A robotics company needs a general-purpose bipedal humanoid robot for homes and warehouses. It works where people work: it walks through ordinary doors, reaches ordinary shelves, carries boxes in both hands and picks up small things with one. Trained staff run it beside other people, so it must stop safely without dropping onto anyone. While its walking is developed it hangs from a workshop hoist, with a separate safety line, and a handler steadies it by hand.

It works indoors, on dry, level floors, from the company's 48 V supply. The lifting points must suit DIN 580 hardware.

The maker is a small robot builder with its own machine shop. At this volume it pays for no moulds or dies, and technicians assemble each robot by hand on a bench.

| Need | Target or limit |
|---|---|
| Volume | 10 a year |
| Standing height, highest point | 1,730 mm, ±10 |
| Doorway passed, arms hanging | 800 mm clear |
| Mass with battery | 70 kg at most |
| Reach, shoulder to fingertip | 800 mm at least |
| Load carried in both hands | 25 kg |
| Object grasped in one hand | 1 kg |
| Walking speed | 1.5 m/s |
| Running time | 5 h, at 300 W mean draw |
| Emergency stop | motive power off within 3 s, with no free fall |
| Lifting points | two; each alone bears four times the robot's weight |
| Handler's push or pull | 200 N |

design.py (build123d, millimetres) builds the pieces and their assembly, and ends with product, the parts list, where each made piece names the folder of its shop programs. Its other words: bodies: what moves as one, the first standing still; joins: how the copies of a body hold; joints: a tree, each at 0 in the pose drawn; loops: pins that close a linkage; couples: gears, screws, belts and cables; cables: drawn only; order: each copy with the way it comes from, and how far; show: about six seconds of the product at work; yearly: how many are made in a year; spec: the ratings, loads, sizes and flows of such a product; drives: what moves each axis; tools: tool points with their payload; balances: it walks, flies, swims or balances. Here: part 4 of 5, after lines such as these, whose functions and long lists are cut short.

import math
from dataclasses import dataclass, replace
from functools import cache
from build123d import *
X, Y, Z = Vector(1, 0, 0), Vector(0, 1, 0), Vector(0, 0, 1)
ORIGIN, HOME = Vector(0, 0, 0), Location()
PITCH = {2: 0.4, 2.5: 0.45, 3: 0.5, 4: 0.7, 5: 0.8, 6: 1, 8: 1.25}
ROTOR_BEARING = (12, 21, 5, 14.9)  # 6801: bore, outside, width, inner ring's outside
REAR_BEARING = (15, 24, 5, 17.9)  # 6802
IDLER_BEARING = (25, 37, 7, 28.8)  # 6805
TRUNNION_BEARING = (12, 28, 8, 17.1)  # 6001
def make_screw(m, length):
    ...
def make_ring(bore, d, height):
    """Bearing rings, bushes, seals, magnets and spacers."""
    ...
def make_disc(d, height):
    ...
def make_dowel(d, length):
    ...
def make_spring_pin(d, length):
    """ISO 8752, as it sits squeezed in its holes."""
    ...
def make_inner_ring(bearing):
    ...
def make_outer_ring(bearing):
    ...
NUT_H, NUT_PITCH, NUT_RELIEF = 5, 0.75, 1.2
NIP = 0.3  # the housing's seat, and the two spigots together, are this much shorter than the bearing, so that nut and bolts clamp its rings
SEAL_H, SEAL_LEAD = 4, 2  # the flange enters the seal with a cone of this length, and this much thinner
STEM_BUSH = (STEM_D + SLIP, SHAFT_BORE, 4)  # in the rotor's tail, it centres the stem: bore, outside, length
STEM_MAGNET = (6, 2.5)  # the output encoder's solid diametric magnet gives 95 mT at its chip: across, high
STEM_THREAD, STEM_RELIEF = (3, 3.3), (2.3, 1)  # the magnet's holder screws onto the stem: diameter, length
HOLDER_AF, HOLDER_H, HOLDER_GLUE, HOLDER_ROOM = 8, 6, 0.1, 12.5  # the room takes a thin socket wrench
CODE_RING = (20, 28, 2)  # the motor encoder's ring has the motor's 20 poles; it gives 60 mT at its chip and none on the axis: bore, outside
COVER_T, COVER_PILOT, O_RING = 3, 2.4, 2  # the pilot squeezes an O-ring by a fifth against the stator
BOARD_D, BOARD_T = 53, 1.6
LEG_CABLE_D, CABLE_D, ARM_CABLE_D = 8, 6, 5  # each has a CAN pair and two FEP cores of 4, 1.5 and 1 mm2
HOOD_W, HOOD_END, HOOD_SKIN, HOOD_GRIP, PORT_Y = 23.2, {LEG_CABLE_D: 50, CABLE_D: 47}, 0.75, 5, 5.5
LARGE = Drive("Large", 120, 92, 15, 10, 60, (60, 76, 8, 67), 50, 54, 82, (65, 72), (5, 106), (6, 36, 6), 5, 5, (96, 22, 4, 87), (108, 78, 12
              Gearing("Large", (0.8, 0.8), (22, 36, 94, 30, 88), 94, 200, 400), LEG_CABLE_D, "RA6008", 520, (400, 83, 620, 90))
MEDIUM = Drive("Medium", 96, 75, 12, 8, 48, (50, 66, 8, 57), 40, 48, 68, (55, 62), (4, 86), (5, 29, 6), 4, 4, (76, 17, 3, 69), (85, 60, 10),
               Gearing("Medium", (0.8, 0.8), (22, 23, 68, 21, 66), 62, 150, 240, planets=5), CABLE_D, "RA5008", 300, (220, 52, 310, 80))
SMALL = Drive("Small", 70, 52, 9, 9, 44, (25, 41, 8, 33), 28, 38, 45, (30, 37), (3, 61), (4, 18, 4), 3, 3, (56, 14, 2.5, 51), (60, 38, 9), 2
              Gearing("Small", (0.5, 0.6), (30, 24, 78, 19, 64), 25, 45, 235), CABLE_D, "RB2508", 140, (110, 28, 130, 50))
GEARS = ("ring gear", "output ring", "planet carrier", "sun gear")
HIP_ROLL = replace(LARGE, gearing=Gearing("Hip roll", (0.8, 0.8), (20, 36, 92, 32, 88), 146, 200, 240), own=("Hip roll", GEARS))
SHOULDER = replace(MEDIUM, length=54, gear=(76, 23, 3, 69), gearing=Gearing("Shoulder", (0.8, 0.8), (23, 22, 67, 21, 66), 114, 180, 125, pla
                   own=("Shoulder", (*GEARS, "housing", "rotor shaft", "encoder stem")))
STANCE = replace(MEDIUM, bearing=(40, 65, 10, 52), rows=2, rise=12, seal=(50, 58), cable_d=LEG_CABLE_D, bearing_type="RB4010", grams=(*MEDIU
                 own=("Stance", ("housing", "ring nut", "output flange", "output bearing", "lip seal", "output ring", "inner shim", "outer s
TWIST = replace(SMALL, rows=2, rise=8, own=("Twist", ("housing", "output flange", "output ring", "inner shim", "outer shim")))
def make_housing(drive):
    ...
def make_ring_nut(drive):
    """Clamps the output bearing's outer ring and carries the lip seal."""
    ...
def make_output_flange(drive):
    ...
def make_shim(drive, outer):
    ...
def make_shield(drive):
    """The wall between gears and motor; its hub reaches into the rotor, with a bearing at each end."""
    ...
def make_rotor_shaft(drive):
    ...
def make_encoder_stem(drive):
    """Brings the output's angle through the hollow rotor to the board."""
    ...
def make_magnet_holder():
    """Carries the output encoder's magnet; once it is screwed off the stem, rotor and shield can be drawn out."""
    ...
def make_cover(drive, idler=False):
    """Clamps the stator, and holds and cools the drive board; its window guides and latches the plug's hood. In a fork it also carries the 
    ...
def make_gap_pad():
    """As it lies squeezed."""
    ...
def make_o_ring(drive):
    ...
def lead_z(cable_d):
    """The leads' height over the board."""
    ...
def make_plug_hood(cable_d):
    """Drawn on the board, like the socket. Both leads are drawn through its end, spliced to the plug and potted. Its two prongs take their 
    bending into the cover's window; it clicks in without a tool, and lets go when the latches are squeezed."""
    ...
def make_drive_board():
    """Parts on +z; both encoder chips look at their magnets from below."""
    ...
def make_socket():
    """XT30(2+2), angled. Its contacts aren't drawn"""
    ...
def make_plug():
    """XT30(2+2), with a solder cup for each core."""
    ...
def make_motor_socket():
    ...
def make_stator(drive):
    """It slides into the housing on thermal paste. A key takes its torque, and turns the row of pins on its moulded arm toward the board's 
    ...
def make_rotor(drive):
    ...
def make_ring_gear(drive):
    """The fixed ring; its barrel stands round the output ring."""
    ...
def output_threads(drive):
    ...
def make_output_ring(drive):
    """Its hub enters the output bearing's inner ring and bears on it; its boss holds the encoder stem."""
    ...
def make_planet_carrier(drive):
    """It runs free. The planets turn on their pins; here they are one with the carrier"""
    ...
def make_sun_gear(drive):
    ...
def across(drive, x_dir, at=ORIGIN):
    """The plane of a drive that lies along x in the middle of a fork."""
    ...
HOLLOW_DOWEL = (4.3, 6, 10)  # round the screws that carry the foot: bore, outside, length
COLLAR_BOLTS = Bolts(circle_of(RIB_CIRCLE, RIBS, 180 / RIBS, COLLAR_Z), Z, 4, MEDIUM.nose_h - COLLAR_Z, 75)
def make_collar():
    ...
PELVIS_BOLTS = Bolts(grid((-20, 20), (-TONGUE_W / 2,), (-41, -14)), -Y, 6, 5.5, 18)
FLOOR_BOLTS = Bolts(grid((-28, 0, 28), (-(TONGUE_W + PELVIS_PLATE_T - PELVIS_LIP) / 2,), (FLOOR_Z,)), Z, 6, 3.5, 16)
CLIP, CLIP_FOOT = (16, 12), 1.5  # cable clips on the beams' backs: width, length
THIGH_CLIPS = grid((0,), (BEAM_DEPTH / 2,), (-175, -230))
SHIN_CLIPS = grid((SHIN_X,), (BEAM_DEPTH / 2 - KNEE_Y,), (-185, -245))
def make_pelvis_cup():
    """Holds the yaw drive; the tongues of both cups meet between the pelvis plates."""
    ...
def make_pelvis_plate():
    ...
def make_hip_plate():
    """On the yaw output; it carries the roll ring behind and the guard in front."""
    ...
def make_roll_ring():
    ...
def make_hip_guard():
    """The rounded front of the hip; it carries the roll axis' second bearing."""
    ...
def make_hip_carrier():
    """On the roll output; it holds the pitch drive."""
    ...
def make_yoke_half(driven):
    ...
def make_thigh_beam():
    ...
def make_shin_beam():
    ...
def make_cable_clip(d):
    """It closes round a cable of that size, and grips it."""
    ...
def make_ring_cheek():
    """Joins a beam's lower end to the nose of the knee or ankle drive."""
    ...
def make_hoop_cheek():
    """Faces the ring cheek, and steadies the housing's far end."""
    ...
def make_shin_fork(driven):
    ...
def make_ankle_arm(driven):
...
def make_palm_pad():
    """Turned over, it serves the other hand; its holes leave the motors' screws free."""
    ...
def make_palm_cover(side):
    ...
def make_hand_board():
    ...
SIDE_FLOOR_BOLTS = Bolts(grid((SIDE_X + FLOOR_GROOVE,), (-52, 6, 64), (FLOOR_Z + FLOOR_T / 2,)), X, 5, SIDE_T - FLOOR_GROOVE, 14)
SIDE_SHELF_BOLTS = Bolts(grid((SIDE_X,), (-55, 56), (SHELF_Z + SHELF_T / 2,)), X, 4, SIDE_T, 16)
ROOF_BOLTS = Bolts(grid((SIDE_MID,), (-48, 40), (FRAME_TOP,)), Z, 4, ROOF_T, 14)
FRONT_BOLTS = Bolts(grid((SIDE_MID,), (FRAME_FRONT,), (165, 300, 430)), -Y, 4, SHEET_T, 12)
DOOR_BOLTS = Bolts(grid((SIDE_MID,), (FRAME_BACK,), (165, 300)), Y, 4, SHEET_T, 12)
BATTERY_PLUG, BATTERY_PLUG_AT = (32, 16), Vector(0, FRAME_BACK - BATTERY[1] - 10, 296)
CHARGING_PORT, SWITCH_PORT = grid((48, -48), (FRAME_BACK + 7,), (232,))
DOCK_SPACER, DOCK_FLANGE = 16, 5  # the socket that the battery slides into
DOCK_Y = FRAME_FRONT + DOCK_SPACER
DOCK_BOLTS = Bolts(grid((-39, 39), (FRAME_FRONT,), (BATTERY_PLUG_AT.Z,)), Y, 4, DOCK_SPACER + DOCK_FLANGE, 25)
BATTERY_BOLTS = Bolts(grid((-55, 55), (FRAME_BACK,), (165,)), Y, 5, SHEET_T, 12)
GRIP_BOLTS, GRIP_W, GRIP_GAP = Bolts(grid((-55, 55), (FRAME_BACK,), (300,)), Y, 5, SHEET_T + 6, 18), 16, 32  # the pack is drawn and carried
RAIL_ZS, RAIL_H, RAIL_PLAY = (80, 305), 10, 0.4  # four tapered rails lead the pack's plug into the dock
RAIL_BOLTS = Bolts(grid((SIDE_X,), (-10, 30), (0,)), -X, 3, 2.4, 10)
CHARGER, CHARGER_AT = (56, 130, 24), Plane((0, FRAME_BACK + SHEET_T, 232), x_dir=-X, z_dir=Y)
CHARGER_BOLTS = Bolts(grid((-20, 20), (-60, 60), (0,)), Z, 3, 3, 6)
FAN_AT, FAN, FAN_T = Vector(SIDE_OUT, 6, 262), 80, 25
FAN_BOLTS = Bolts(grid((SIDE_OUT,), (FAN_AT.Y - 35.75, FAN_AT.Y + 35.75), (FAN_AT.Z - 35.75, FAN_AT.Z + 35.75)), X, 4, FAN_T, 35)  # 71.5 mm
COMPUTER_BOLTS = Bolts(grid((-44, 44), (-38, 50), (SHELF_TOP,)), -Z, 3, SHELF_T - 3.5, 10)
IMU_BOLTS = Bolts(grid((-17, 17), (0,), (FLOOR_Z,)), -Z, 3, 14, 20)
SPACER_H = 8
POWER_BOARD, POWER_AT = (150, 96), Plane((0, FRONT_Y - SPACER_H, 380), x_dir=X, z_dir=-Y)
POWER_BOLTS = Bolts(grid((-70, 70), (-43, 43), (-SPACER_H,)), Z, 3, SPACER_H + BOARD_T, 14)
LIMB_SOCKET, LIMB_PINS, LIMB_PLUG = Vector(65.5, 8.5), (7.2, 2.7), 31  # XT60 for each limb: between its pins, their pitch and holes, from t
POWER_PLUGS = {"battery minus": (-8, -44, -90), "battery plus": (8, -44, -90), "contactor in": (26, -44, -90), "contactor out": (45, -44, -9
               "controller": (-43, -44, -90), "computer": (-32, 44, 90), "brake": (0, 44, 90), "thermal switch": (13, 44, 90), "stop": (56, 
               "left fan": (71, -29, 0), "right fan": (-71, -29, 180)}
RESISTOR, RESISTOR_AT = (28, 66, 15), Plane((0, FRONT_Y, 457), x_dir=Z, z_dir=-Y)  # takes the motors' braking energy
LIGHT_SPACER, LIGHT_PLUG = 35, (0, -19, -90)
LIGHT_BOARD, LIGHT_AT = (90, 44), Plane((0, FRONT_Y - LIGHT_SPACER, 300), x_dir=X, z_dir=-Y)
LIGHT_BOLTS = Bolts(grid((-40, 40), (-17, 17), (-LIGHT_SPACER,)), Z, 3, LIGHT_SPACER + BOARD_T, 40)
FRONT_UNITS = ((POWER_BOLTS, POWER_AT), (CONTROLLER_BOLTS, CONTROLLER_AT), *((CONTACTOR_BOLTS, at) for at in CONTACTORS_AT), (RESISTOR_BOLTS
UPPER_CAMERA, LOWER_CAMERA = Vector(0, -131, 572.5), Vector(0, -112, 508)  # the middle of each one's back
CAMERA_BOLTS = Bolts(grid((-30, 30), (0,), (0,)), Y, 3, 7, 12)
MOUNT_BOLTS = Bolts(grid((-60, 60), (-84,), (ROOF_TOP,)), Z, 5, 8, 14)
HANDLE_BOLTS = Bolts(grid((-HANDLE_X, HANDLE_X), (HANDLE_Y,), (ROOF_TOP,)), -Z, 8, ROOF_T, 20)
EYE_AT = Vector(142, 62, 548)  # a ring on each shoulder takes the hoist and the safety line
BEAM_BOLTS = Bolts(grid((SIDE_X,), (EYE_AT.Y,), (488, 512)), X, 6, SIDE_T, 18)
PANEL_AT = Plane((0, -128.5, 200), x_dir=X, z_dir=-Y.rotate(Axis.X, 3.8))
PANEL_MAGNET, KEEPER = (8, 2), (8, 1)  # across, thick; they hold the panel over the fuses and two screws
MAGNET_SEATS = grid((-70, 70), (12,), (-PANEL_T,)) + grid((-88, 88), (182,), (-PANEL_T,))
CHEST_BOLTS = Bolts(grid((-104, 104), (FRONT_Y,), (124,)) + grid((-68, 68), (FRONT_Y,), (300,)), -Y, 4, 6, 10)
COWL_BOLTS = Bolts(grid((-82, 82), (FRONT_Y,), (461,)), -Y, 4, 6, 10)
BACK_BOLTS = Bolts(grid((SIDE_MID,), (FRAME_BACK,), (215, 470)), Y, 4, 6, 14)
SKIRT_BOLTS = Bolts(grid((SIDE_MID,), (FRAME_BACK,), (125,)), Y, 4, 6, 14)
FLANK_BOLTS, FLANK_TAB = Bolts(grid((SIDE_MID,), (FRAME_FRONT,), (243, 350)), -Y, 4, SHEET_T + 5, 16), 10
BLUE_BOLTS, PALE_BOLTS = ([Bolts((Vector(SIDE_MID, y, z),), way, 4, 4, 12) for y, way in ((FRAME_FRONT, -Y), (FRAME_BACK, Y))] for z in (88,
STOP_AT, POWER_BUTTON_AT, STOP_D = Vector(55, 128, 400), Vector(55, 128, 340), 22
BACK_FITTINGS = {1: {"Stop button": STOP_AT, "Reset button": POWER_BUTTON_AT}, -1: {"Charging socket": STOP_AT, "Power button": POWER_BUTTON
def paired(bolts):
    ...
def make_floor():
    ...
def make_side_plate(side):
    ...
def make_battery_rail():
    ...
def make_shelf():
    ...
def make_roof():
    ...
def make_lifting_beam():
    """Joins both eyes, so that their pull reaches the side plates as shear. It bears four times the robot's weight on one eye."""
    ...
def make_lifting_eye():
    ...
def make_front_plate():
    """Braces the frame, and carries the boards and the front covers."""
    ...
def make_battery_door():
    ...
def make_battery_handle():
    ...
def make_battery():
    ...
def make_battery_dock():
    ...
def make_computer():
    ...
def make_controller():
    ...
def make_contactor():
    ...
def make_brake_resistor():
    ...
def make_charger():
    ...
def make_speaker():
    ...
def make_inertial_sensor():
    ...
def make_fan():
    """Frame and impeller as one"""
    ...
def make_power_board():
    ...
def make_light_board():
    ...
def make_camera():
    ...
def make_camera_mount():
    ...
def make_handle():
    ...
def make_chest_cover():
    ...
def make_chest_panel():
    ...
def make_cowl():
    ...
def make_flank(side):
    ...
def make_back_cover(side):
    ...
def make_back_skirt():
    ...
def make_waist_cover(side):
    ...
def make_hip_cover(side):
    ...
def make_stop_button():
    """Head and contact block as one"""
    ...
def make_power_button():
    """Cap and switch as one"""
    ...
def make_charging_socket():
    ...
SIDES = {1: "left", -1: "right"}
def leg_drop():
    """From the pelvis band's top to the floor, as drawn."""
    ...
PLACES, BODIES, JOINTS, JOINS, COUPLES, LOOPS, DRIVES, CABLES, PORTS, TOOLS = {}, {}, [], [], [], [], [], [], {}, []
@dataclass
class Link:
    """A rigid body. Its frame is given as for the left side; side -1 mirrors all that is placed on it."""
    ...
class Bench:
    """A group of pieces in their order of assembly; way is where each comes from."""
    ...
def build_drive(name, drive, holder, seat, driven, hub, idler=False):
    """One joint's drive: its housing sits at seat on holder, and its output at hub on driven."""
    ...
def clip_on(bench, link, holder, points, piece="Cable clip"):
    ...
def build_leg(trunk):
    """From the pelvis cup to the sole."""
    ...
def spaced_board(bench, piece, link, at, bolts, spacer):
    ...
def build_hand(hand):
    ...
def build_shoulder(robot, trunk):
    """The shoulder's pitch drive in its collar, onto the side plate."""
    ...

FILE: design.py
def build_arm(robot, trunk, pitch, ring):
    """Built on the bench from the hanger down, then hung on the shoulder."""
    name = SIDES[trunk.side]
    hanger = ring.axis("shoulder roll", "arm hanger")
    upper = hanger.axis("arm twist", "upper arm")
    elbow = upper.axis("elbow", "elbow", ELBOW_AT)
    forearm = elbow.axis("forearm twist", "forearm")
    wrist = forearm.axis("wrist deviation", "wrist", DEVIATION_AT)
    hand = wrist.axis("wrist flexion", "hand", FLEXION_AT)
    lift = build_drive("shoulder roll", SHOULDER, ring, LIFT_SEAT, hanger, LIFT_SEAT)
    twist = build_drive("arm twist", MEDIUM, hanger, TWIST_SEAT, upper, TWIST_HUB)
    bend = build_drive("elbow", MEDIUM, elbow, ELBOW_SEAT, upper, across(MEDIUM, Z, ELBOW_AT), idler=True)
    turn = build_drive("forearm twist", TWIST, forearm, TURN_SEAT, elbow, FOREARM_SEAT)
    side = build_drive("wrist deviation", SMALL, forearm, DEVIATION_CASE, wrist, DEVIATION_SEAT)
    flex = build_drive("wrist flexion", SMALL, wrist, Plane(Pos(FLEXION_AT) * FLEXION_SEAT.location * Rot(Z=-60)), hand, FLEXION_SEAT)

    lower = Bench(f"{name} forearm")
    lower.put("Forearm frame", forearm)
    lower.take(turn.bench, forearm, [Z * -18, X * 9, Z * -8, X * 200])
    lower.screws(turn.case, SMALL.mount_bolts())
    side.mount(lower)
    cover = lower.put("forearm cover*", forearm, -Z)
    lower.screws(forearm, SLEEVE_BOLTS)
    clip_on(lower, forearm, cover, FOREARM_CLIPS, "Small cable clip")
    cuff = Bench(f"{name} wrist")
    cuff.put("wrist bracket*", wrist)
    flex.mount(cuff)
    lower.take(cuff, wrist, [X * -6, Z * -200])
    side.bolt_output(lower, SMALL_GRIP)
    lower.take(build_hand(hand), hand, -Y)
    flex.bolt_output(lower, SMALL_GRIP)
    lower.put("Elbow ring", elbow, Z)
    turn.bolt_output(lower, ELBOW_PAD_T)
    bend.mount(lower)

    arm = Bench(f"{name} arm")
    arm.put("Blue collar", hanger, at=TWIST_SEAT.location)
    twist.mount(arm)
    arm.put("Arm hanger", hanger, Z, even="x")
    arm.screws(hanger, COLLAR_BOLTS, TWIST_SEAT.location)
    pinned, (d, length) = Bench(f"{name} arm block"), PLATE_DOWEL
    block = pinned.put("Arm block", upper)
    pinned.several(f"Dowel {d}x{length}", upper, [p - X * length / 2 for p in PLATE_DOWELS], X, 30, join=(block, "press"))
    arm.take(pinned, upper, -Z)
    twist.bolt_output(arm, BLOCK_GRIP)
    arm.put("Outer arm plate", upper, X)
    arm.screws(upper, PLATE_BOLTS)
    arm.take(lower, upper, -X, 60)
    bend.bolt_output(arm, PLATE_GRIP)
    inner = Bench(f"{name} inner plate")
    bend.idler_arm(inner, "Inner arm plate", upper)
    inner.put("Hand supply", upper, X)
    inner.screws(upper, CONVERTER_BOLTS)
    arm.take(inner, upper, -X, 100)
    arm.screws(upper, PLATE_BOLTS, Rot(Z=180))

    robot.put("Shoulder ring", ring, X, even="z")
    pitch.bolt_output(robot, SHOULDER_PAD_T)
    lift.mount(robot)
    robot.take(arm, hanger, [Y * -8, X * 400])
    lift.bolt_output(robot, HANGER_GRIP)
    for unit in (twist, bend, turn, side):
        unit.plug_in(robot, X * 100)
    for unit in (lift, flex):
        unit.plug_in(robot)
    wire_arm(trunk, ring, hanger, upper, elbow, forearm, wrist, hand)


def build_robot():
    trunk = Link("torso", Pos(Z=leg_drop()))
    sides = (trunk, Link(trunk.name, trunk.frame, -1))
    robot = Bench("robot")
    robot.put("Pelvis plate", trunk)
    for side in sides:
        robot.take(build_leg(side), trunk, Y, 300)
    robot.put("Pelvis plate", trunk, Y, Rot(Z=180))
    floor = Bench("floor")
    floor.put("Floor", trunk)
    floor.put("Inertial sensor", trunk, -Z)
    floor.screws(trunk, IMU_BOLTS)
    for turn in (HOME, Rot(Z=180)):
        robot.screws(trunk, PELVIS_BOLTS, turn)
    robot.take(floor, trunk, Z)
    for turn in (HOME, Rot(Z=180)):
        robot.screws(trunk, FLOOR_BOLTS, turn)

    shelf = Bench("shelf")
    shelf.put("Shelf", trunk)
    shelf.put("Computer", trunk, Z)
    shelf.screws(trunk, COMPUTER_BOLTS)
    for side in sides:
        wall = Bench(f"{SIDES[side.side]} side")
        wall.put("side plate*", side)
        for z in RAIL_ZS:
            wall.put("Battery rail", side, -X, Pos(Z=z), "z", 30)
            wall.screws(side, RAIL_BOLTS, Pos(Z=z))
        robot.take(wall, side, X)
        robot.screws(side, SIDE_FLOOR_BOLTS)
        robot.put("Fan", side, X, Plane(FAN_AT, x_dir=Y, z_dir=X).location)
        robot.screws(side, FAN_BOLTS)
    robot.take(shelf, trunk, Y)
    shoulders = []
    for side in sides:
        robot.screws(side, SIDE_SHELF_BOLTS)
        shoulders.append(build_shoulder(robot, side))
    robot.put("Roof", trunk, Z)
    robot.screws(trunk, paired(ROOF_BOLTS))
    robot.put("Lifting beam", trunk, Z)
    for side in sides:
        robot.screws(side, BEAM_BOLTS)
        robot.put("Lifting eye", side, Z, Pos(EYE_AT), travel=40)

    front = Bench("front plate")
    front.put("Front plate", trunk)
    spaced_board(front, "Power board", trunk, POWER_AT, POWER_BOLTS, SPACER_H)
    for piece, (bolts, at) in zip(("Motion controller", "Contactor", "Contactor", "Brake resistor", "Loudspeaker"), FRONT_UNITS[1:]):
        front.put(piece, trunk, -Y, at.location)
        front.screws(trunk, bolts, at.location)
    spaced_board(front, "Light board", trunk, LIGHT_AT, LIGHT_BOLTS, LIGHT_SPACER)
    front.several(f"Spacer M{DOCK_BOLTS.m}x{DOCK_SPACER}", trunk, DOCK_BOLTS.points, Y, 60)
    front.put("Battery dock", trunk, Y)
    front.screws(trunk, DOCK_BOLTS)
    robot.take(front, trunk, -Y)
    robot.screws(trunk, paired(FRONT_BOLTS))

    robot.put("Cowl", trunk, -Y)
    robot.screws(trunk, COWL_BOLTS, sunk=80)
    robot.put("Handle", trunk, Z)
    robot.screws(trunk, HANDLE_BOLTS)
    robot.steps[-1] = {"put": robot.steps[-1]["put"], "path": [[0, 0, -170], [0, -200, 0]]}
    for side in sides:
        for piece, patterns in (("waist cover*", BLUE_BOLTS), ("hip cover*", PALE_BOLTS), ("flank*", [FLANK_BOLTS])):
            robot.put(piece, side, X)
            for bolts in patterns:
                robot.screws(side, bolts, sunk=10)
    head = Bench("cameras")
    head.put("Camera mount", trunk)
    for piece, at in (("Upper camera", UPPER_CAMERA), ("Lower camera", LOWER_CAMERA)):
        head.put(piece, trunk, -Y, Pos(at))
        head.screws(trunk, CAMERA_BOLTS, Pos(at))
    robot.take(head, trunk, Z)
    robot.screws(trunk, MOUNT_BOLTS)
    chest, window, out = Bench("chest"), Bench("chest panel"), PANEL_AT.z_dir
    seats = lambda depth: [PANEL_AT.from_local_coords(p - Z * depth) for p in MAGNET_SEATS]
    cover, pane = chest.put("Chest cover", trunk), window.put("Chest panel", trunk, at=PANEL_AT.location)
    magnets = chest.several("Panel magnet", trunk, seats(PANEL_MAGNET[1] + KEEPER[1]), out, 20, join=(cover, "glue"))
    keepers = window.several("Panel keeper", trunk, seats(0), -out, 20, join=(pane, "glue"))
    JOINS.extend([keeper, magnet, "magnet"] for keeper, magnet in zip(keepers, magnets))
    robot.take(chest, trunk, -Y)
    robot.screws(trunk, CHEST_BOLTS, sunk=80)
    robot.take(window, trunk, out)

    pack = Bench("battery")
    pack.put("Battery", trunk)
    pack.put("Battery door", trunk, Y)
    pack.screws(trunk, BATTERY_BOLTS)
    pack.put("Charger", trunk, Y, CHARGER_AT.location)
    pack.screws(trunk, CHARGER_BOLTS, CHARGER_AT.location)
    pack.put("Battery handle", trunk, Y)
    pack.screws(trunk, GRIP_BOLTS, sunk=40)
    robot.take(pack, trunk, Y)
    robot.screws(trunk, paired(DOOR_BOLTS))
    robot.put("Back skirt", trunk, Y)
    robot.screws(trunk, paired(SKIRT_BOLTS), sunk=80)
    for side in sides:
        back = Bench(f"{SIDES[side.side]} back")
        cover = back.put("back cover*", side)
        for fitting, at in BACK_FITTINGS[side.side].items():
            back.put(fitting, side, Y, Plane(at, z_dir=Y).location, join=(cover, "clamp"))  # held by its own ring nut, which isn't drawn
        robot.take(back, side, Y)
        robot.screws(side, BACK_BOLTS, sunk=80)
    for side, shoulder in zip(sides, shoulders):
        build_arm(robot, side, *shoulder)
    wire_torso(trunk)
    return robot.steps


# ---------------------------------------------------------------- Cables
# Each loop has slack left at the ends of its joints' ranges, without bending tighter than three diameters.
# A station is (link, point, direction); without a direction the cable runs on smoothly.
def cable(d, *stations, finish="black rubber"):
    points = [link.point(Vector(p)) for link, p, *_ in stations]
    through = []
    for k, (link, _, *way) in enumerate(stations):
        ahead = link.way(Vector(way[0])) if way else (points[k + 1] - points[k]).normalized() + (points[k] - points[k - 1]).normalized()
        through.append([link.name, [round(v, 2) for v in points[k]], [round(v, 4) for v in ahead.normalized()]])
    CABLES.append({"d": d, "finish": finish, "through": through})


def port(sense, link, joint, k, *reach):
    """Where a lead leaves the hood of a drive's plug, and how far it runs straight on."""
    unit = PORTS[f"{SIDES[link.side]} {joint}"]
    d = unit.drive.cable_d
    return [(unit.socket, (x, k * PORT_Y, unit.drive.board_z - lead_z(d)), X * sense) for x in (HOOD_END[d], *reach)][::sense]


def out_of(*at):
    return port(1, *at)


def into(*at):
    return port(-1, *at)


def on_board(link, plane, connector, d, sense):
    """Where a cable meets a connector (x, y, angle of its mouth) at a board's edge."""
    x, y, mouth = connector
    return link, plane.from_local_coords((x, y, BOARD_T + d / 2)), plane.x_dir.rotate(Axis(ORIGIN, plane.z_dir), mouth) * sense


def in_clips(link, points, d):
    return [(link, p + Y * (CLIP_FOOT + d / 2), -Z) for p in points]


def wire_leg(trunk, hip, carrier, thigh, shin, ankle):
    d = LEG_CABLE_D
    feed = [on_board(trunk, POWER_AT, (x, -LIMB_SOCKET.Y, 0), d, 1) for x in (POWER_BOARD[0] / 2, LIMB_SOCKET.X + LIMB_PLUG)]
    clip_thigh, clip_shin = in_clips(thigh, THIGH_CLIPS, d), in_clips(shin, SHIN_CLIPS, d)
    cable(d, *feed, (trunk, (124, -84, 344), -Z), (trunk, (106, -83, 240), -Z), (trunk, (108, -40, 176)), (trunk, (132, 26, 128)), (trunk, (160, 64, 46), -Z), *into(trunk, "hip yaw", -1))
    cable(d, *out_of(hip, "hip yaw", 1, 72), (trunk, (201, 104, -6)), (trunk, (198, 123, -48)), (hip, (56, 163, 100)), (hip, (22, 176, 102)), *into(hip, "hip roll", -1, 64))
    cable(d, *out_of(hip, "hip roll", 1, 60), (hip, (-38, 162, 88)), (hip, (-72, 146, 30)), (hip, (-62, 104, -56)), (carrier, (-40, 40, -92)), *into(hip, "hip pitch", 1, 60))
    cable(d, *out_of(hip, "hip pitch", -1, 62), (thigh, (-41, 19, -90)), (thigh, (-28, 92, -100)), (thigh, (2, 52, -138)), *clip_thigh, (thigh, (-32, 28, -278)), (thigh, (-40, 6, -320)), *into(hip, "knee", 1, 62))
    cable(d, *out_of(hip, "knee", -1, 84), (thigh, (-48, 38, -320)), (thigh, (-65, 64, -365)), (shin, (-69, 52, -30)), (shin, (-30, 39, -125)), *clip_shin, (shin, (10, 42, -286)), (shin, (-12, 22, -322)), *into(hip, "ankle pitch", -1, 62))
    cable(d, *out_of(hip, "ankle pitch", 1, 80), (shin, (-14, -44, -300)), (ankle, (-10, -100, 140)), (ankle, (-8, -104, 96)), *into(hip, "ankle roll", 1, 60))


def wire_arm(trunk, ring, hanger, upper, elbow, forearm, wrist, hand):
    feed = [on_board(trunk, POWER_AT, (x, LIMB_SOCKET.Y, 0), CABLE_D, 1) for x in (POWER_BOARD[0] / 2, LIMB_SOCKET.X + LIMB_PLUG)]
    back, clips = CONVERTER[1] / 2, in_clips(forearm, FOREARM_CLIPS, HAND_CABLE_D)
    cable(CABLE_D, *feed, (trunk, (134, -38, 390), Y), (trunk, (111, -PORT_Y, 393), -X), *into(trunk, "shoulder pitch", -1))
    cable(CABLE_D, *out_of(trunk, "shoulder pitch", 1), (trunk, (111, PORT_Y, 393), X), (trunk, (156, 62, 398)), (trunk, (196, 94, 460)), (ring, (-16, 68, 82)), *into(ring, "shoulder roll", 1, 54))
    cable(CABLE_D, *out_of(ring, "shoulder roll", -1), (ring, (18, 70, 82)), (ring, (36, 102, 34)), (hanger, (16, 96, -54)), *into(ring, "arm twist", 1, 56))
    cable(CABLE_D, *out_of(ring, "arm twist", -1, 56), (hanger, (-2, 97, -120)), (hanger, (15, 96, -191)), (upper, (-32, 54, -214)), (upper, (-22, back, CONVERTER_Z + 6), -Y))
    cable(CABLE_D, (upper, (6, back, CONVERTER_Z + 6), Y), (upper, (18, 70, CONVERTER_Z - 14)), (upper, (6, 86, -290)), (elbow, (-26, 84, 30)), *into(ring, "elbow", 1))
    cable(CABLE_D, *out_of(ring, "elbow", -1), (elbow, (-23, 102, -18)), (elbow, (2, 130, -90)), (forearm, (35, 92, -128)), *into(ring, "forearm twist", 1))
    cable(ARM_CABLE_D, *out_of(ring, "forearm twist", -1), (forearm, (39, 62, -154), -Z), *into(ring, "wrist deviation", -1))
    cable(ARM_CABLE_D, *out_of(ring, "wrist deviation", 1), (forearm, (36, 90, -196)), (wrist, (74, 64, -28)), *into(ring, "wrist flexion", 1))
    supply, bus = (on_board(hand, HAND_BOARD_AT, (hand.side * x, y, mouth), HAND_CABLE_D, -1) for x, y, mouth in HAND_HOST)
    cable(HAND_CABLE_D, *out_of(ring, "wrist flexion", -1), (wrist, (56, 50, -54)), (hand, (9, 71, -2)), (hand, (17, 53, -55), -Y), (hand, (15, 26, -53), -Y), bus)
    cable(HAND_CABLE_D, (upper, (-8, back, CONVERTER_Z - 8), Y), (upper, (-34, 49, -267)), (elbow, (29, 51, 31)), (elbow, (24, 95, -84)), *clips,
          (wrist, (4, 86, -72)), (hand, (9, 84, -37)), (hand, (10, 53, -55), -Y), (hand, (9, 26, -53), -Y), supply)


def wire_hand(hand, thumb):
    """Each motor's six-core lead: two for the motor, four for its encoder."""
    d, back = 2, KNUCKLE_X + FINGER_R
    at = lambda x, y, mouth: on_board(hand, HAND_BOARD_AT, (x, y, mouth), d, -1)
    for y, connector in zip(FINGERS.values(), HAND_MOTORS):
        cable(d, (hand, (back, y, -150), X), (hand, (back + 10, (3 * y + connector[0]) / 4, -141)), at(*connector))
    cable(d, (hand, THUMB_AT + Y * GEARMOTOR_L, Y), (hand, (4, 10, -58)), at(*HAND_MOTORS[4]))
    cable(d, (thumb, (-GEARMOTOR_L, 0, 0), -X), (hand, (16, -70, -78)), (hand, (14, -53, THUMB_AT.Z), Y), at(*HAND_MOTORS[5]))


def wire_torso(trunk):
    def run(d, *stations, **finish):
        cable(d, *(s if s[0] is trunk else (trunk, *s) for s in stations), **finish)

    board = lambda name, d, sense: on_board(trunk, POWER_AT, POWER_PLUGS[name], d, sense)
    for name, finish in (("battery plus", "red rubber"), ("battery minus", "black rubber")):
        x = POWER_PLUGS[name][0]
        run(7, ((x, DOCK_Y, BATTERY_PLUG_AT.Z), -Y), ((x, -54, BATTERY_PLUG_AT.Z), -Y), ((x, -79.1, 322), Z), board(name, 7, -1), finish=finish)
    run(7, board("contactor in", 7, 1), ((26, -79.1, 292), -Z), ((44, -86, 252), -Z), finish="red rubber")
    run(7, ((44, -86, 212), -Z), ((44, -86, 180), -Z), finish="red rubber")
    run(7, ((56, -100, 180), Z), ((56, -110.5, 212), Z), ((56, -110.5, 252), Z), ((48, -79.1, 318), Z), board("contactor out", 7, -1), finish="red rubber")
    run(4, board("coils", 4, 1), ((58, -77.6, 296), -Z), ((68, -78, 252), -Z))
    run(3, ((68, -78, 212), -Z), ((68, -78, 180), -Z))
    run(4, board("brake", 4, 1), ((0, -77.6, RESISTOR_AT.origin.Z - RESISTOR[0] / 2), Z))
    run(2.5, board("thermal switch", 2.5, 1), ((13, -76.9, RESISTOR_AT.origin.Z - RESISTOR[0] / 2), Z))
    run(6, board("controller", 6, 1), ((-47, -78.6, 316),), ((-50, -78, 257), -Z))
    run(4, board("computer", 4, 1), ((-34, -77.6, 434),), ((-48, -62, 450), Y), ((-62, -38, 446),), ((-74, -18, 420),), ((-55, -8, 404), X))
    run(4, board("stop", 4, 1), ((62, -60, 456), Y), ((STOP_AT.X, 70, 456), Y), ((STOP_AT.X, 102, STOP_AT.Z + STOP_D / 2), -Z))
    run(4, ((STOP_AT.X, 102, STOP_AT.Z - STOP_D / 2), -Z), ((STOP_AT.X, 102, POWER_BUTTON_AT.Z + STOP_D / 2), -Z))  # on to the reset button
    charger_y = CHARGER_AT.origin.Y + 20
    run(3, ((-POWER_BUTTON_AT.X, 102, POWER_BUTTON_AT.Z - STOP_D / 2), -Z), ((-68, 102, 302), -Z), ((-52, 108, 262), -Z), (SWITCH_PORT, -Y))
    run(6, ((STOP_D / 2 - STOP_AT.X, 102, STOP_AT.Z), X), ((-12, 100, 366), -Z), ((-12, charger_y, CHARGER_AT.origin.Z + CHARGER[1] / 2 - 11), -Z))
    run(5, ((CHARGER[0] / 2, charger_y, CHARGER_AT.origin.Z), X), (CHARGING_PORT, -Y))
    for side in (1, -1):
        run(2.5, board(f"{SIDES[side]} fan", 2.5, 1), ((side * 84, -80, 338),), ((side * 100, -73, 324),), ((side * 114, -52, 304),), ((side * 112, FAN_AT.Y - FAN / 2, 292), Y))
    run(5, ((-22, -78, 257), Z), ((-22, -72, 300),), ((-26, -58, 322),), ((-54, -42, 340),), ((-73, -38, 378), Z), ((-55, -34, 398), X))  # controller to computer
    run(3, ((0, -88, 248), -Y), ((0, -104.1, 266), Z), on_board(trunk, LIGHT_AT, LIGHT_PLUG, 3, -1))
    run(3, ((0, -78, 207), -Z), ((0, -78, 170), -Z))  # loudspeaker
    run(4, ((-56, -78, 207), -Z), ((-56, -64, 165),), ((-56, -40, 110),), ((-54, -28, 56),), ((-40, -10, 43),), ((-22, -6, 43), X))  # inertial sensor
    run(4, (UPPER_CAMERA + X * 89, Y), ((89, -109, 552), -Z), ((88, -102, 515),), ((66, -88, 474),), ((50, -62, 446),), ((74, -22, 430),), ((55, 0, 404), -X))
    run(4, (LOWER_CAMERA - X * 89, Y), ((-76, -66, 500),), ((-74, -6, 468),), ((-76, 22, 424),), ((-55, 30, 404), X))


ORDER = build_robot()


def copies(piece, shape):
    return [at * shape for at in PLACES[piece]]


if __name__ == "__main__":
    assembly = Compound(children=[
        *copies("Large housing", make_housing(LARGE)),  # Large housing
        *copies("Large ring nut", make_ring_nut(LARGE)),  # Large ring nut
        *copies("Large output flange", make_output_flange(LARGE)),  # Large output flange
        *copies("Large shield", make_shield(LARGE)),  # Large shield
        *copies("Large rotor shaft", make_rotor_shaft(LARGE)),  # Large rotor shaft
        *copies("Large encoder stem", make_encoder_stem(LARGE)),  # Large encoder stem
        *copies("Large cover", make_cover(LARGE)),  # Large cover
        *copies("Large idler cover", make_cover(LARGE, idler=True)),  # Large idler cover
        *copies("Large stator", make_stator(LARGE)),  # Large stator
        *copies("Large rotor", make_rotor(LARGE)),  # Large rotor
        *copies("Large ring gear", make_ring_gear(LARGE)),  # Large ring gear
        *copies("Large output ring", make_output_ring(LARGE)),  # Large output ring
        *copies("Large planet carrier", make_planet_carrier(LARGE)),  # Large planet carrier
        *copies("Large sun gear", make_sun_gear(LARGE)),  # Large sun gear
        *copies("Large output bearing outer ring", make_outer_ring(LARGE.bearing)),  # Large output bearing outer ring
        *copies("Large output bearing inner ring", make_inner_ring(LARGE.bearing)),  # Large output bearing inner ring
        *copies("Large lip seal", make_ring(*LARGE.seal, SEAL_H)),  # Large lip seal
        *copies("Large O-ring", make_o_ring(LARGE)),  # Large O-ring
        *copies("Medium housing", make_housing(MEDIUM)),  # Medium housing
        *copies("Medium ring nut", make_ring_nut(MEDIUM)),  # Medium ring nut
        *copies("Medium output flange", make_output_flange(MEDIUM)),  # Medium output flange
        *copies("Medium shield", make_shield(MEDIUM)),  # Medium shield
        *copies("Medium rotor shaft", make_rotor_shaft(MEDIUM)),  # Medium rotor shaft
        *copies("Medium encoder stem", make_encoder_stem(MEDIUM)),  # Medium encoder stem
        *copies("Medium cover", make_cover(MEDIUM)),  # Medium cover
        *copies("Medium idler cover", make_cover(MEDIUM, idler=True)),  # Medium idler cover
        *copies("Medium stator", make_stator(MEDIUM)),  # Medium stator
        *copies("Medium rotor", make_rotor(MEDIUM)),  # Medium rotor
        *copies("Medium ring gear", make_ring_gear(MEDIUM)),  # Medium ring gear
        *copies("Medium output ring", make_output_ring(MEDIUM)),  # Medium output ring
        *copies("Medium planet carrier", make_planet_carrier(MEDIUM)),  # Medium planet carrier
        *copies("Medium sun gear", make_sun_gear(MEDIUM)),  # Medium sun gear
        *copies("Medium output bearing outer ring", make_outer_ring(MEDIUM.bearing)),  # Medium output bearing outer ring
        *copies("Medium output bearing inner ring", make_inner_ring(MEDIUM.bearing)),  # Medium output bearing inner ring
        *copies("Medium lip seal", make_ring(*MEDIUM.seal, SEAL_H)),  # Medium lip seal
        *copies("Medium O-ring", make_o_ring(MEDIUM)),  # Medium O-ring
        *copies("Small housing", make_housing(SMALL)),  # Small housing
        *copies("Small ring nut", make_ring_nut(SMALL)),  # Small ring nut
        *copies("Small output flange", make_output_flange(SMALL)),  # Small output flange
        *copies("Small shield", make_shield(SMALL)),  # Small shield
        *copies("Small rotor shaft", make_rotor_shaft(SMALL)),  # Small rotor shaft

        *copies("Small encoder stem", make_encoder_stem(SMALL)),  # Small encoder stem
        *copies("Small cover", make_cover(SMALL)),  # Small cover
        *copies("Small stator", make_stator(SMALL)),  # Small stator
        *copies("Small rotor", make_rotor(SMALL)),  # Small rotor
        *copies("Small ring gear", make_ring_gear(SMALL)),  # Small ring gear
        *copies("Small output ring", make_output_ring(SMALL)),  # Small output ring
        *copies("Small planet carrier", make_planet_carrier(SMALL)),  # Small planet carrier
        *copies("Small sun gear", make_sun_gear(SMALL)),  # Small sun gear
        *copies("Small output bearing outer ring", make_outer_ring(SMALL.bearing)),  # Small output bearing outer ring
        *copies("Small output bearing inner ring", make_inner_ring(SMALL.bearing)),  # Small output bearing inner ring
        *copies("Small lip seal", make_ring(*SMALL.seal, SEAL_H)),  # Small lip seal
        *copies("Small O-ring", make_o_ring(SMALL)),  # Small O-ring
        *copies("Hip roll ring gear", make_ring_gear(HIP_ROLL)),  # Hip roll ring gear
        *copies("Hip roll output ring", make_output_ring(HIP_ROLL)),  # Hip roll output ring
        *copies("Hip roll planet carrier", make_planet_carrier(HIP_ROLL)),  # Hip roll planet carrier
        *copies("Hip roll sun gear", make_sun_gear(HIP_ROLL)),  # Hip roll sun gear
        *copies("Shoulder housing", make_housing(SHOULDER)),  # Shoulder housing
        *copies("Shoulder rotor shaft", make_rotor_shaft(SHOULDER)),  # Shoulder rotor shaft
        *copies("Shoulder encoder stem", make_encoder_stem(SHOULDER)),  # Shoulder encoder stem
        *copies("Shoulder ring gear", make_ring_gear(SHOULDER)),  # Shoulder ring gear
        *copies("Shoulder output ring", make_output_ring(SHOULDER)),  # Shoulder output ring
        *copies("Shoulder planet carrier", make_planet_carrier(SHOULDER)),  # Shoulder planet carrier
        *copies("Shoulder sun gear", make_sun_gear(SHOULDER)),  # Shoulder sun gear
        *copies("Stance housing", make_housing(STANCE)),  # Stance housing
        *copies("Stance ring nut", make_ring_nut(STANCE)),  # Stance ring nut
        *copies("Stance output flange", make_output_flange(STANCE)),  # Stance output flange
        *copies("Stance output ring", make_output_ring(STANCE)),  # Stance output ring
        *copies("Stance output bearing outer ring", make_outer_ring(STANCE.bearing)),  # Stance output bearing outer ring
        *copies("Stance output bearing inner ring", make_inner_ring(STANCE.bearing)),  # Stance output bearing inner ring
        *copies("Stance lip seal", make_ring(*STANCE.seal, SEAL_H)),  # Stance lip seal
        *copies("Stance inner shim", make_shim(STANCE, outer=False)),  # Stance inner shim
        *copies("Stance outer shim", make_shim(STANCE, outer=True)),  # Stance outer shim
        *copies("Twist housing", make_housing(TWIST)),  # Twist housing
        *copies("Twist output flange", make_output_flange(TWIST)),  # Twist output flange
        *copies("Twist output ring", make_output_ring(TWIST)),  # Twist output ring
        *copies("Twist inner shim", make_shim(TWIST, outer=False)),  # Twist inner shim
        *copies("Twist outer shim", make_shim(TWIST, outer=True)),  # Twist outer shim
        *copies("Rotor bearing outer ring", make_outer_ring(ROTOR_BEARING)),  # Rotor bearing outer ring
        *copies("Rotor bearing inner ring", make_inner_ring(ROTOR_BEARING)),  # Rotor bearing inner ring
        *copies("Rear rotor bearing outer ring", make_outer_ring(REAR_BEARING)),  # Rear rotor bearing outer ring
        *copies("Rear rotor bearing inner ring", make_inner_ring(REAR_BEARING)),  # Rear rotor bearing inner ring
        *copies("Idler bearing outer ring", make_outer_ring(IDLER_BEARING)),  # Idler bearing outer ring
        *copies("Idler bearing inner ring", make_inner_ring(IDLER_BEARING)),  # Idler bearing inner ring
        *copies("Trunnion bearing outer ring", make_outer_ring(TRUNNION_BEARING)),  # Trunnion bearing outer ring
        *copies("Trunnion bearing inner ring", make_inner_ring(TRUNNION_BEARING)),  # Trunnion bearing inner ring
        *copies("Motor encoder ring", make_ring(*CODE_RING)),  # Motor encoder ring
        *copies("Output encoder magnet", make_disc(*STEM_MAGNET)),  # Output encoder magnet
        *copies("Magnet holder", make_magnet_holder()),  # Magnet holder
        *copies("Stem bush", make_ring(*STEM_BUSH)),  # Stem bush
        *copies("Gap pad", make_gap_pad()),  # Gap pad
        *copies("Drive board", make_drive_board()),  # Drive board
        *copies("Drive socket", make_socket()),  # Drive socket
        *copies("Drive plug", make_plug()),  # Drive plug
        *copies("Leg plug hood", make_plug_hood(LEG_CABLE_D)),  # Leg plug hood
        *copies("Arm plug hood", make_plug_hood(CABLE_D)),  # Arm plug hood
        *copies("Motor socket", make_motor_socket()),  # Motor socket
        *copies("Blue collar", make_collar()),  # Blue collar
        *copies("Shoulder collar", make_collar()),  # Shoulder collar
        *copies("Pelvis cup", make_pelvis_cup()),  # Pelvis cup
        *copies("Pelvis plate", make_pelvis_plate()),  # Pelvis plate
        *copies("Hip plate", make_hip_plate()),  # Hip plate
        *copies("Roll ring", make_roll_ring()),  # Roll ring
        *copies("Hip guard", make_hip_guard()),  # Hip guard
        *copies("Hip carrier", make_hip_carrier()),  # Hip carrier
        *copies("Driven yoke", make_yoke_half(driven=True)),  # Driven yoke
        *copies("Idler yoke", make_yoke_half(driven=False)),  # Idler yoke
        *copies("Thigh beam", make_thigh_beam()),  # Thigh beam
        *copies("Shin beam", make_shin_beam()),  # Shin beam
        *copies("Ring cheek", make_ring_cheek()),  # Ring cheek
        *copies("Hoop cheek", make_hoop_cheek()),  # Hoop cheek
        *copies("Driven shin fork", make_shin_fork(driven=True)),  # Driven shin fork
        *copies("Idler shin fork", make_shin_fork(driven=False)),  # Idler shin fork
        *copies("Driven ankle arm", make_ankle_arm(driven=True)),  # Driven ankle arm
        *copies("Idler ankle arm", make_ankle_arm(driven=False)),  # Idler ankle arm
        *copies("Foot post", make_foot_post()),  # Foot post
        *copies("Shoulder ring", make_shoulder_ring()),  # Shoulder ring
        *copies("Arm hanger", make_arm_hanger()),  # Arm hanger
        *copies("Arm block", make_arm_block()),  # Arm block
        *copies("Outer arm plate", make_arm_plate(driven=True)),  # Outer arm plate
        *copies("Inner arm plate", make_arm_plate(driven=False)),  # Inner arm plate
        *copies("Elbow ring", make_elbow_ring()),  # Elbow ring
        *copies("Forearm frame", make_forearm_frame()),  # Forearm frame
        *copies("Proximal phalanx", make_proximal_phalanx()),  # Proximal phalanx
        *copies("Middle phalanx", make_middle_phalanx()),  # Middle phalanx
        *copies("Finger tip", make_tip_phalanx()),  # Finger tip
        *copies("Thumb tip", make_tip_phalanx(thumb=True)),  # Thumb tip
        *copies("Thumb bracket", make_thumb_bracket()),  # Thumb bracket
        *copies("Foot plate", make_foot_plate()),  # Foot plate
        *copies("Floor", make_floor()),  # Floor
        *copies("Shelf", make_shelf()),  # Shelf
        *copies("Left wrist bracket", make_wrist_bracket(1)),  # Left wrist bracket
        *copies("Left palm", make_palm(1)),  # Left palm
        *copies("Left side plate", make_side_plate(1)),  # Left side plate
        *copies("Left palm cover", make_palm_cover(1)),  # Left palm cover
        *copies("Left forearm cover", make_forearm_cover(1)),  # Left forearm cover
        *copies("Left flank", make_flank(1)),  # Left flank
        *copies("Left back cover", make_back_cover(1)),  # Left back cover
        *copies("Left waist cover", make_waist_cover(1)),  # Left waist cover
        *copies("Left hip cover", make_hip_cover(1)),  # Left hip cover
        *copies("Right wrist bracket", make_wrist_bracket(-1)),  # Right wrist bracket
        *copies("Right palm", make_palm(-1)),  # Right palm
        *copies("Right side plate", make_side_plate(-1)),  # Right side plate
        *copies("Right palm cover", make_palm_cover(-1)),  # Right palm cover
        *copies("Right forearm cover", make_forearm_cover(-1)),  # Right forearm cover
        *copies("Right flank", make_flank(-1)),  # Right flank
        *copies("Right back cover", make_back_cover(-1)),  # Right back cover
        *copies("Right waist cover", make_waist_cover(-1)),  # Right waist cover
        *copies("Right hip cover", make_hip_cover(-1)),  # Right hip cover
        *copies("Chest cover", make_chest_cover()),  # Chest cover
        *copies("Cowl", make_cowl()),  # Cowl
        *copies("Back skirt", make_back_skirt()),  # Back skirt
        *copies("Camera mount", make_camera_mount()),  # Camera mount
        *copies("Chest panel", make_chest_panel()),  # Chest panel
        *copies("Roof", make_roof()),  # Roof
        *copies("Front plate", make_front_plate()),  # Front plate
        *copies("Battery door", make_battery_door()),  # Battery door
        *copies("Battery rail", make_battery_rail()),  # Battery rail
        *copies("Sole", make_sole()),  # Sole
        *copies("Finger pad", make_finger_pad()),  # Finger pad
        *copies("Long phalanx pad", make_phalanx_pad(PHALANX[0])),  # Long phalanx pad
        *copies("Short phalanx pad", make_phalanx_pad(PHALANX[1])),  # Short phalanx pad
        *copies("Palm pad", make_palm_pad()),  # Palm pad
        *copies("Long coupling bar", make_coupling_bar(PHALANX[0])),  # Long coupling bar
        *copies("Short coupling bar", make_coupling_bar(PHALANX[1])),  # Short coupling bar
        *copies("Handle", make_handle()),  # Handle
        *copies("Hand board", make_hand_board()),  # Hand board
        *copies("Power board", make_power_board()),  # Power board
        *copies("Light board", make_light_board()),  # Light board
        *copies("Finger motor", make_gearmotor()),  # Finger motor
        *copies("Mirrored finger motor", make_gearmotor(-1)),  # Mirrored finger motor
        *copies("Finger motor shaft", make_gearmotor_shaft()),  # Finger motor shaft
        *copies("Cable clip", make_cable_clip(LEG_CABLE_D)),  # Cable clip
        *copies("Small cable clip", make_cable_clip(HAND_CABLE_D)),  # Small cable clip
        *copies("Hollow dowel", make_ring(*HOLLOW_DOWEL)),  # Hollow dowel
        *copies("Pivot screw", make_shoulder_screw(PIVOT_PIN)),  # Pivot screw
        *copies("Bar screw", make_shoulder_screw(BAR_PIN)),  # Bar screw
        *copies("Hand supply", make_converter()),  # Hand supply
        *copies("Battery", make_battery()),  # Battery
        *copies("Battery dock", make_battery_dock()),  # Battery dock
        *copies("Battery handle", make_battery_handle()),  # Battery handle
        *copies("Lifting eye", make_lifting_eye()),  # Lifting eye
        *copies("Lifting beam", make_lifting_beam()),  # Lifting beam
        *copies("Power button", make_power_button()),  # Power button
        *copies("Reset button", make_power_button()),  # Reset button
        *copies("Panel magnet", make_disc(*PANEL_MAGNET)),  # Panel magnet
        *copies("Panel keeper", make_disc(*KEEPER)),  # Panel keeper
        *copies("Charger", make_charger()),  # Charger
        *copies("Charging socket", make_charging_socket()),  # Charging socket
        *copies("Computer", make_computer()),  # Computer
        *copies("Motion controller", make_controller()),  # Motion controller
        *copies("Contactor", make_contactor()),  # Contactor
        *copies("Brake resistor", make_brake_resistor()),  # Brake resistor
        *copies("Loudspeaker", make_speaker()),  # Loudspeaker
        *copies("Inertial sensor", make_inertial_sensor()),  # Inertial sensor
        *copies("Fan", make_fan()),  # Fan
        *copies("Upper camera", make_camera()),  # Upper camera
        *copies("Lower camera", make_camera()),  # Lower camera
        *copies("Stop button", make_stop_button()),  # Stop button
        *copies("Spring pin 3x8", make_spring_pin(3, 8)),  # Spring pin 3x8
        *copies("Spring pin 4x8", make_spring_pin(4, 8)),  # Spring pin 4x8
        *copies("Dowel 3x16", make_dowel(3, 16)),  # Dowel 3x16
        *copies("Dowel 3x22", make_dowel(3, 22)),  # Dowel 3x22
        *copies("Dowel 3x30", make_dowel(3, 30)),  # Dowel 3x30
        *copies("Dowel 4x22", make_dowel(4, 22)),  # Dowel 4x22
        *copies("Dowel 4x35", make_dowel(4, 35)),  # Dowel 4x35
        *copies("Dowel 5x22", make_dowel(5, 22)),  # Dowel 5x22
        *copies("Dowel 6x12", make_dowel(6, 12)),  # Dowel 6x12
        *copies("Dowel 6x45", make_dowel(6, 45)),  # Dowel 6x45
        *copies("Dowel 12x20", make_dowel(12, 20)),  # Dowel 12x20
        *copies("Screw M2x6", make_screw(2, 6)),  # Screw M2x6
        *copies("Screw M2.5x6", make_screw(2.5, 6)),  # Screw M2.5x6
        *copies("Screw M2.5x8", make_screw(2.5, 8)),  # Screw M2.5x8
        *copies("Screw M2.5x10", make_screw(2.5, 10)),  # Screw M2.5x10
        *copies("Screw M2.5x20", make_screw(2.5, 20)),  # Screw M2.5x20
        *copies("Screw M2.5x25", make_screw(2.5, 25)),  # Screw M2.5x25
        *copies("Screw M3x6", make_screw(3, 6)),  # Screw M3x6
        *copies("Screw M3x8", make_screw(3, 8)),  # Screw M3x8
        *copies("Screw M3x10", make_screw(3, 10)),  # Screw M3x10
        *copies("Screw M3x12", make_screw(3, 12)),  # Screw M3x12
        *copies("Screw M3x14", make_screw(3, 14)),  # Screw M3x14
        *copies("Screw M3x20", make_screw(3, 20)),  # Screw M3x20
        *copies("Screw M3x25", make_screw(3, 25)),  # Screw M3x25
        *copies("Screw M3x30", make_screw(3, 30)),  # Screw M3x30
        *copies("Screw M3x40", make_screw(3, 40)),  # Screw M3x40
        *copies("Screw M4x8", make_screw(4, 8)),  # Screw M4x8
        *copies("Screw M4x10", make_screw(4, 10)),  # Screw M4x10
        *copies("Screw M4x12", make_screw(4, 12)),  # Screw M4x12
        *copies("Screw M4x14", make_screw(4, 14)),  # Screw M4x14
        *copies("Screw M4x16", make_screw(4, 16)),  # Screw M4x16
        *copies("Screw M4x22", make_screw(4, 22)),  # Screw M4x22
        *copies("Screw M4x25", make_screw(4, 25)),  # Screw M4x25
        *copies("Screw M4x30", make_screw(4, 30)),  # Screw M4x30
        *copies("Screw M4x35", make_screw(4, 35)),  # Screw M4x35
        *copies("Screw M4x75", make_screw(4, 75)),  # Screw M4x75
        *copies("Screw M4x80", make_screw(4, 80)),  # Screw M4x80
        *copies("Screw M5x12", make_screw(5, 12)),  # Screw M5x12
        *copies("Screw M5x14", make_screw(5, 14)),  # Screw M5x14
        *copies("Screw M5x18", make_screw(5, 18)),  # Screw M5x18
        *copies("Screw M5x22", make_screw(5, 22)),  # Screw M5x22
        *copies("Screw M5x25", make_screw(5, 25)),  # Screw M5x25
        *copies("Screw M5x30", make_screw(5, 30)),  # Screw M5x30
        *copies("Screw M5x40", make_screw(5, 40)),  # Screw M5x40
        *copies("Screw M5x50", make_screw(5, 50)),  # Screw M5x50
        *copies("Screw M6x14", make_screw(6, 14)),  # Screw M6x14
        *copies("Screw M6x16", make_screw(6, 16)),  # Screw M6x16
        *copies("Screw M6x18", make_screw(6, 18)),  # Screw M6x18
        *copies("Screw M6x20", make_screw(6, 20)),  # Screw M6x20
        *copies("Screw M6x30", make_screw(6, 30)),  # Screw M6x30
        *copies("Screw M6x45", make_screw(6, 45)),  # Screw M6x45
        *copies("Screw M6x50", make_screw(6, 50)),  # Screw M6x50
        *copies("Screw M6x55", make_screw(6, 55)),  # Screw M6x55
        *copies("Screw M8x20", make_screw(8, 20)),  # Screw M8x20
        *copies("Spacer M2.5x19", make_ring(2.7, 5, 19)),  # Spacer M2.5x19
        *copies("Spacer M3x8", make_ring(3.2, 6, 8)),  # Spacer M3x8
        *copies("Spacer M3x35", make_ring(3.2, 6, 35)),  # Spacer M3x35
        *copies("Spacer M4x16", make_ring(4.2, 8, 16)),  # Spacer M4x16
    ])

AL75, AL61, SHIM_STEEL = "aluminium 7075-T6", "aluminium 6061-T6", "spring steel"
BLACK, GRAPHITE, BARE = "#232325 anodised", "#45423f anodised", "aluminium"
BLUE, DEEP_BLUE, RED = "#4f74a3 anodised", "#24478f anodised", "#c8321e anodised"
GREY, CHARCOAL, JET, SKY, PALE = "#55595d plastic", "#343333 plastic", "#17171a plastic", "#2f7fbf plastic", "#b9bdbf plastic"
FINGER_MOTOR = "coreless gear motor 12 V 6 W 480:1 with self-locking worm, 8 mm shaft and encoder"
CAMERA_NAME = "stereo camera 5 V 2 W"


def made(folder, material, finish, **more):
    return {"folder": folder, "material": material, "finish": finish, **more}


def bought(name, finish, grams, **more):
    return {"bought": name, "finish": finish, "grams": round(grams, 1), **more}


def motor_name(drive):
    return f"frameless brushless motor {drive.stator[0]} x {drive.stator[2]} 48 V {drive.watts} W, 20 poles, with thermistor and pin terminal"


def gear_set(drive, *parts):
    """The parts of one bought reducer, each with its share of the mass."""
    name = f"Wolfrom planetary reducer {drive.gear[0]} x {drive.gear[1]} {drive.gearing.ratio:g}:1"
    shares = dict(zip(GEARS, (0.32, 0.34, 0.32, 0.02)))
    return {drive.piece(part): bought(name, "steel", shares[part] * drive.grams[2]) | ({"threads": output_threads(drive)} if part == "output ring" else {}) for part in parts or GEARS}


def bearing_name(drive):
    return f"sealed crossed roller bearing {drive.bearing_type}"


def nut_thread(drive, male):
    ends = (0, NUT_H) if male else (drive.race_top - NIP + NUT_RELIEF, drive.top)
    return {"male": male, "d": drive.nut_d, "pitch": NUT_PITCH, "from": [0, 0, ends[0]], "to": [0, 0, ends[1]]}


def stem_thread(drive=None):
    """On a drive's encoder stem, or in the magnet's holder."""
    m, length = STEM_THREAD
    ends = (drive.sensor_z + HOLDER_H - length, drive.sensor_z + HOLDER_H - STEM_RELIEF[1]) if drive else (STEM_MAGNET[1], HOLDER_H)
    return {"male": bool(drive), "d": m, "pitch": PITCH[m], "from": [0, 0, ends[0]], "to": [0, 0, ends[1]]}


def o_ring_entry(drive):
    return bought(f"O-ring {drive.stator[0] - 2 * O_RING} x {O_RING}", "black rubber", 0.012 * drive.stator[0], material="rubber NBR")


def gearmotor_entry(hand):
    return bought(FINGER_MOTOR, JET, 52, threads=[thread for bolts in gearmotor_holes(hand) for thread in bolts.threads(GEARMOTOR_THREAD)])


def shoulder_screw_entry(size):
    d, length, m, thread, _, _ = size
    return bought(f"shoulder screw {d} x {length:g} M{m}, hardened and nickel-plated", "nickel", d**3 / 80, threads=[{"male": True, "d": m, "pitch": PITCH[m], "from": [0, 0, 0], "to": [0, 0, -thread]}])


def standard(piece):
    kind, size = piece.split()
    return {"Screw": {"bought": f"ISO4762 {size}"}, "Dowel": {"bought": f"ISO2338 {size}"}, "Spacer": bought(f"spacer sleeve {size}", "aluminium", 0.05 * float(size.partition("x")[2]))}[kind]


PIECES = {
    "Large housing": made("large_housing", AL61, BLACK, threads=[nut_thread(LARGE, False)]),
    "Large ring nut": made("large_ring_nut", AL75, BLACK, threads=[nut_thread(LARGE, True)]),
    "Large output flange": made("large_output_flange", AL75, BLACK),
    "Large shield": made("large_shield", AL61, BARE),
    "Large rotor shaft": made("large_rotor_shaft", AL75, BARE),
    "Large encoder stem": made("large_encoder_stem", "brass C360", "brass", threads=[stem_thread(LARGE)]),
    "Large cover": made("large_cover", AL61, BLACK),
    "Large idler cover": made("large_idler_cover", AL61, BLACK),
    "Large stator": bought(motor_name(LARGE), "copper", LARGE.grams[0]),
    "Large rotor": bought(motor_name(LARGE), "steel", LARGE.grams[1]),
    **gear_set(LARGE),
    "Large output bearing outer ring": bought(bearing_name(LARGE), "steel", 0.58 * LARGE.grams[3]),
    "Large output bearing inner ring": bought(bearing_name(LARGE), "steel", 0.42 * LARGE.grams[3]),
    "Large lip seal": bought("rotary shaft seal %d x %d x 4" % LARGE.seal, "black rubber", 4, material="rubber NBR"),
    "Large O-ring": o_ring_entry(LARGE),
    "Medium housing": made("medium_housing", AL61, BLACK, threads=[nut_thread(MEDIUM, False)]),
    "Medium ring nut": made("medium_ring_nut", AL75, BLACK, threads=[nut_thread(MEDIUM, True)]),
    "Medium output flange": made("medium_output_flange", AL75, BLACK),
    "Medium shield": made("medium_shield", AL61, BARE),
    "Medium rotor shaft": made("medium_rotor_shaft", AL75, BARE),
    "Medium encoder stem": made("medium_encoder_stem", "brass C360", "brass", threads=[stem_thread(MEDIUM)]),
    "Medium cover": made("medium_cover", AL61, BLACK),
    "Medium idler cover": made("medium_idler_cover", AL61, BLACK),
    "Medium stator": bought(motor_name(MEDIUM), "copper", MEDIUM.grams[0]),
    "Medium rotor": bought(motor_name(MEDIUM), "steel", MEDIUM.grams[1]),
    **gear_set(MEDIUM),
    "Medium output bearing outer ring": bought(bearing_name(MEDIUM), "steel", 0.58 * MEDIUM.grams[3]),
    "Medium output bearing inner ring": bought(bearing_name(MEDIUM), "steel", 0.42 * MEDIUM.grams[3]),
    "Medium lip seal": bought("rotary shaft seal %d x %d x 4" % MEDIUM.seal, "black rubber", 4, material="rubber NBR"),
    "Medium O-ring": o_ring_entry(MEDIUM),
    "Small housing": made("small_housing", AL61, BLACK, threads=[nut_thread(SMALL, False)]),
    "Small ring nut": made("small_ring_nut", AL75, BARE, threads=[nut_thread(SMALL, True)]),
    "Small output flange": made("small_output_flange", AL75, BLACK),
    "Small shield": made("small_shield", AL61, BARE),
    "Small rotor shaft": made("small_rotor_shaft", AL75, BARE),
    "Small encoder stem": made("small_encoder_stem", "brass C360", "brass", threads=[stem_thread(SMALL)]),
    "Small cover": made("small_cover", AL61, BARE),
    "Small stator": bought(motor_name(SMALL), "copper", SMALL.grams[0]),
    "Small rotor": bought(motor_name(SMALL), "steel", SMALL.grams[1]),
    **gear_set(SMALL),
    "Small output bearing outer ring": bought(bearing_name(SMALL), "steel", 0.58 * SMALL.grams[3]),
    "Small output bearing inner ring": bought(bearing_name(SMALL), "steel", 0.42 * SMALL.grams[3]),
    "Small lip seal": bought("rotary shaft seal %d x %d x 4" % SMALL.seal, "black rubber", 4, material="rubber NBR"),
    "Small O-ring": o_ring_entry(SMALL),
    **gear_set(HIP_ROLL),
    **gear_set(SHOULDER),
    "Shoulder housing": made("shoulder_housing", AL61, BLACK, threads=[nut_thread(SHOULDER, False)]),
    "Shoulder rotor shaft": made("shoulder_rotor_shaft", AL75, BARE),
    "Shoulder encoder stem": made("shoulder_encoder_stem", "brass C360", "brass", threads=[stem_thread(SHOULDER)]),
    **gear_set(STANCE, "output ring"),
    "Stance housing": made("stance_housing", AL61, BLACK, threads=[nut_thread(STANCE, False)]),
    "Stance ring nut": made("stance_ring_nut", AL75, BLACK, threads=[nut_thread(STANCE, True)]),
    "Stance output flange": made("stance_output_flange", AL75, BLACK),
    "Stance output bearing outer ring": bought(bearing_name(STANCE), "steel", 0.58 * STANCE.grams[3]),
    "Stance output bearing inner ring": bought(bearing_name(STANCE), "steel", 0.42 * STANCE.grams[3]),
    "Stance lip seal": bought("rotary shaft seal %d x %d x 4" % STANCE.seal, "black rubber", 4, material="rubber NBR"),
    "Stance inner shim": made("stance_inner_shim", SHIM_STEEL, "steel"),
    "Stance outer shim": made("stance_outer_shim", SHIM_STEEL, "steel"),
    **gear_set(TWIST, "output ring"),
    "Twist inner shim": made("twist_inner_shim", SHIM_STEEL, "steel"),
    "Twist outer shim": made("twist_outer_shim", SHIM_STEEL, "steel"),
    "Twist housing": made("twist_housing", AL61, BLACK, threads=[nut_thread(TWIST, False)]),
    "Twist output flange": made("twist_output_flange", AL75, BLACK),
    "Rear rotor bearing outer ring": {"bought": "BEARING 6802"},
    "Rear rotor bearing inner ring": {"bought": "BEARING 6802"},
    "Rotor bearing outer ring": {"bought": "BEARING 6801"},
    "Rotor bearing inner ring": {"bought": "BEARING 6801"},
    "Idler bearing outer ring": {"bought": "BEARING 6805"},
    "Idler bearing inner ring": {"bought": "BEARING 6805"},
    "Trunnion bearing outer ring": {"bought": "BEARING 6001"},
    "Trunnion bearing inner ring": {"bought": "BEARING 6001"},
    "Motor encoder ring": bought("ring magnet 28 x 20 x 2, 20 poles on its face", "nickel", 4.5),
    "Output encoder magnet": bought("diametric disc magnet 6 x 2.5", "nickel", 0.5),
    "Magnet holder": made("magnet_holder", "brass C360", "brass", threads=[stem_thread()]),
    "Stem bush": bought("plain polymer bush 4 x 5.5 x 4", JET, 0.1, material="acetal (POM)"),
    "Gap pad": bought("thermal gap pad 35 x 6 x 1.5, 6 W/mK, insulating", "#8a8fa0 rubber", 0.9, material="silicone"),
    "Drive board": made("drive_board", "FR4", "green plastic"),
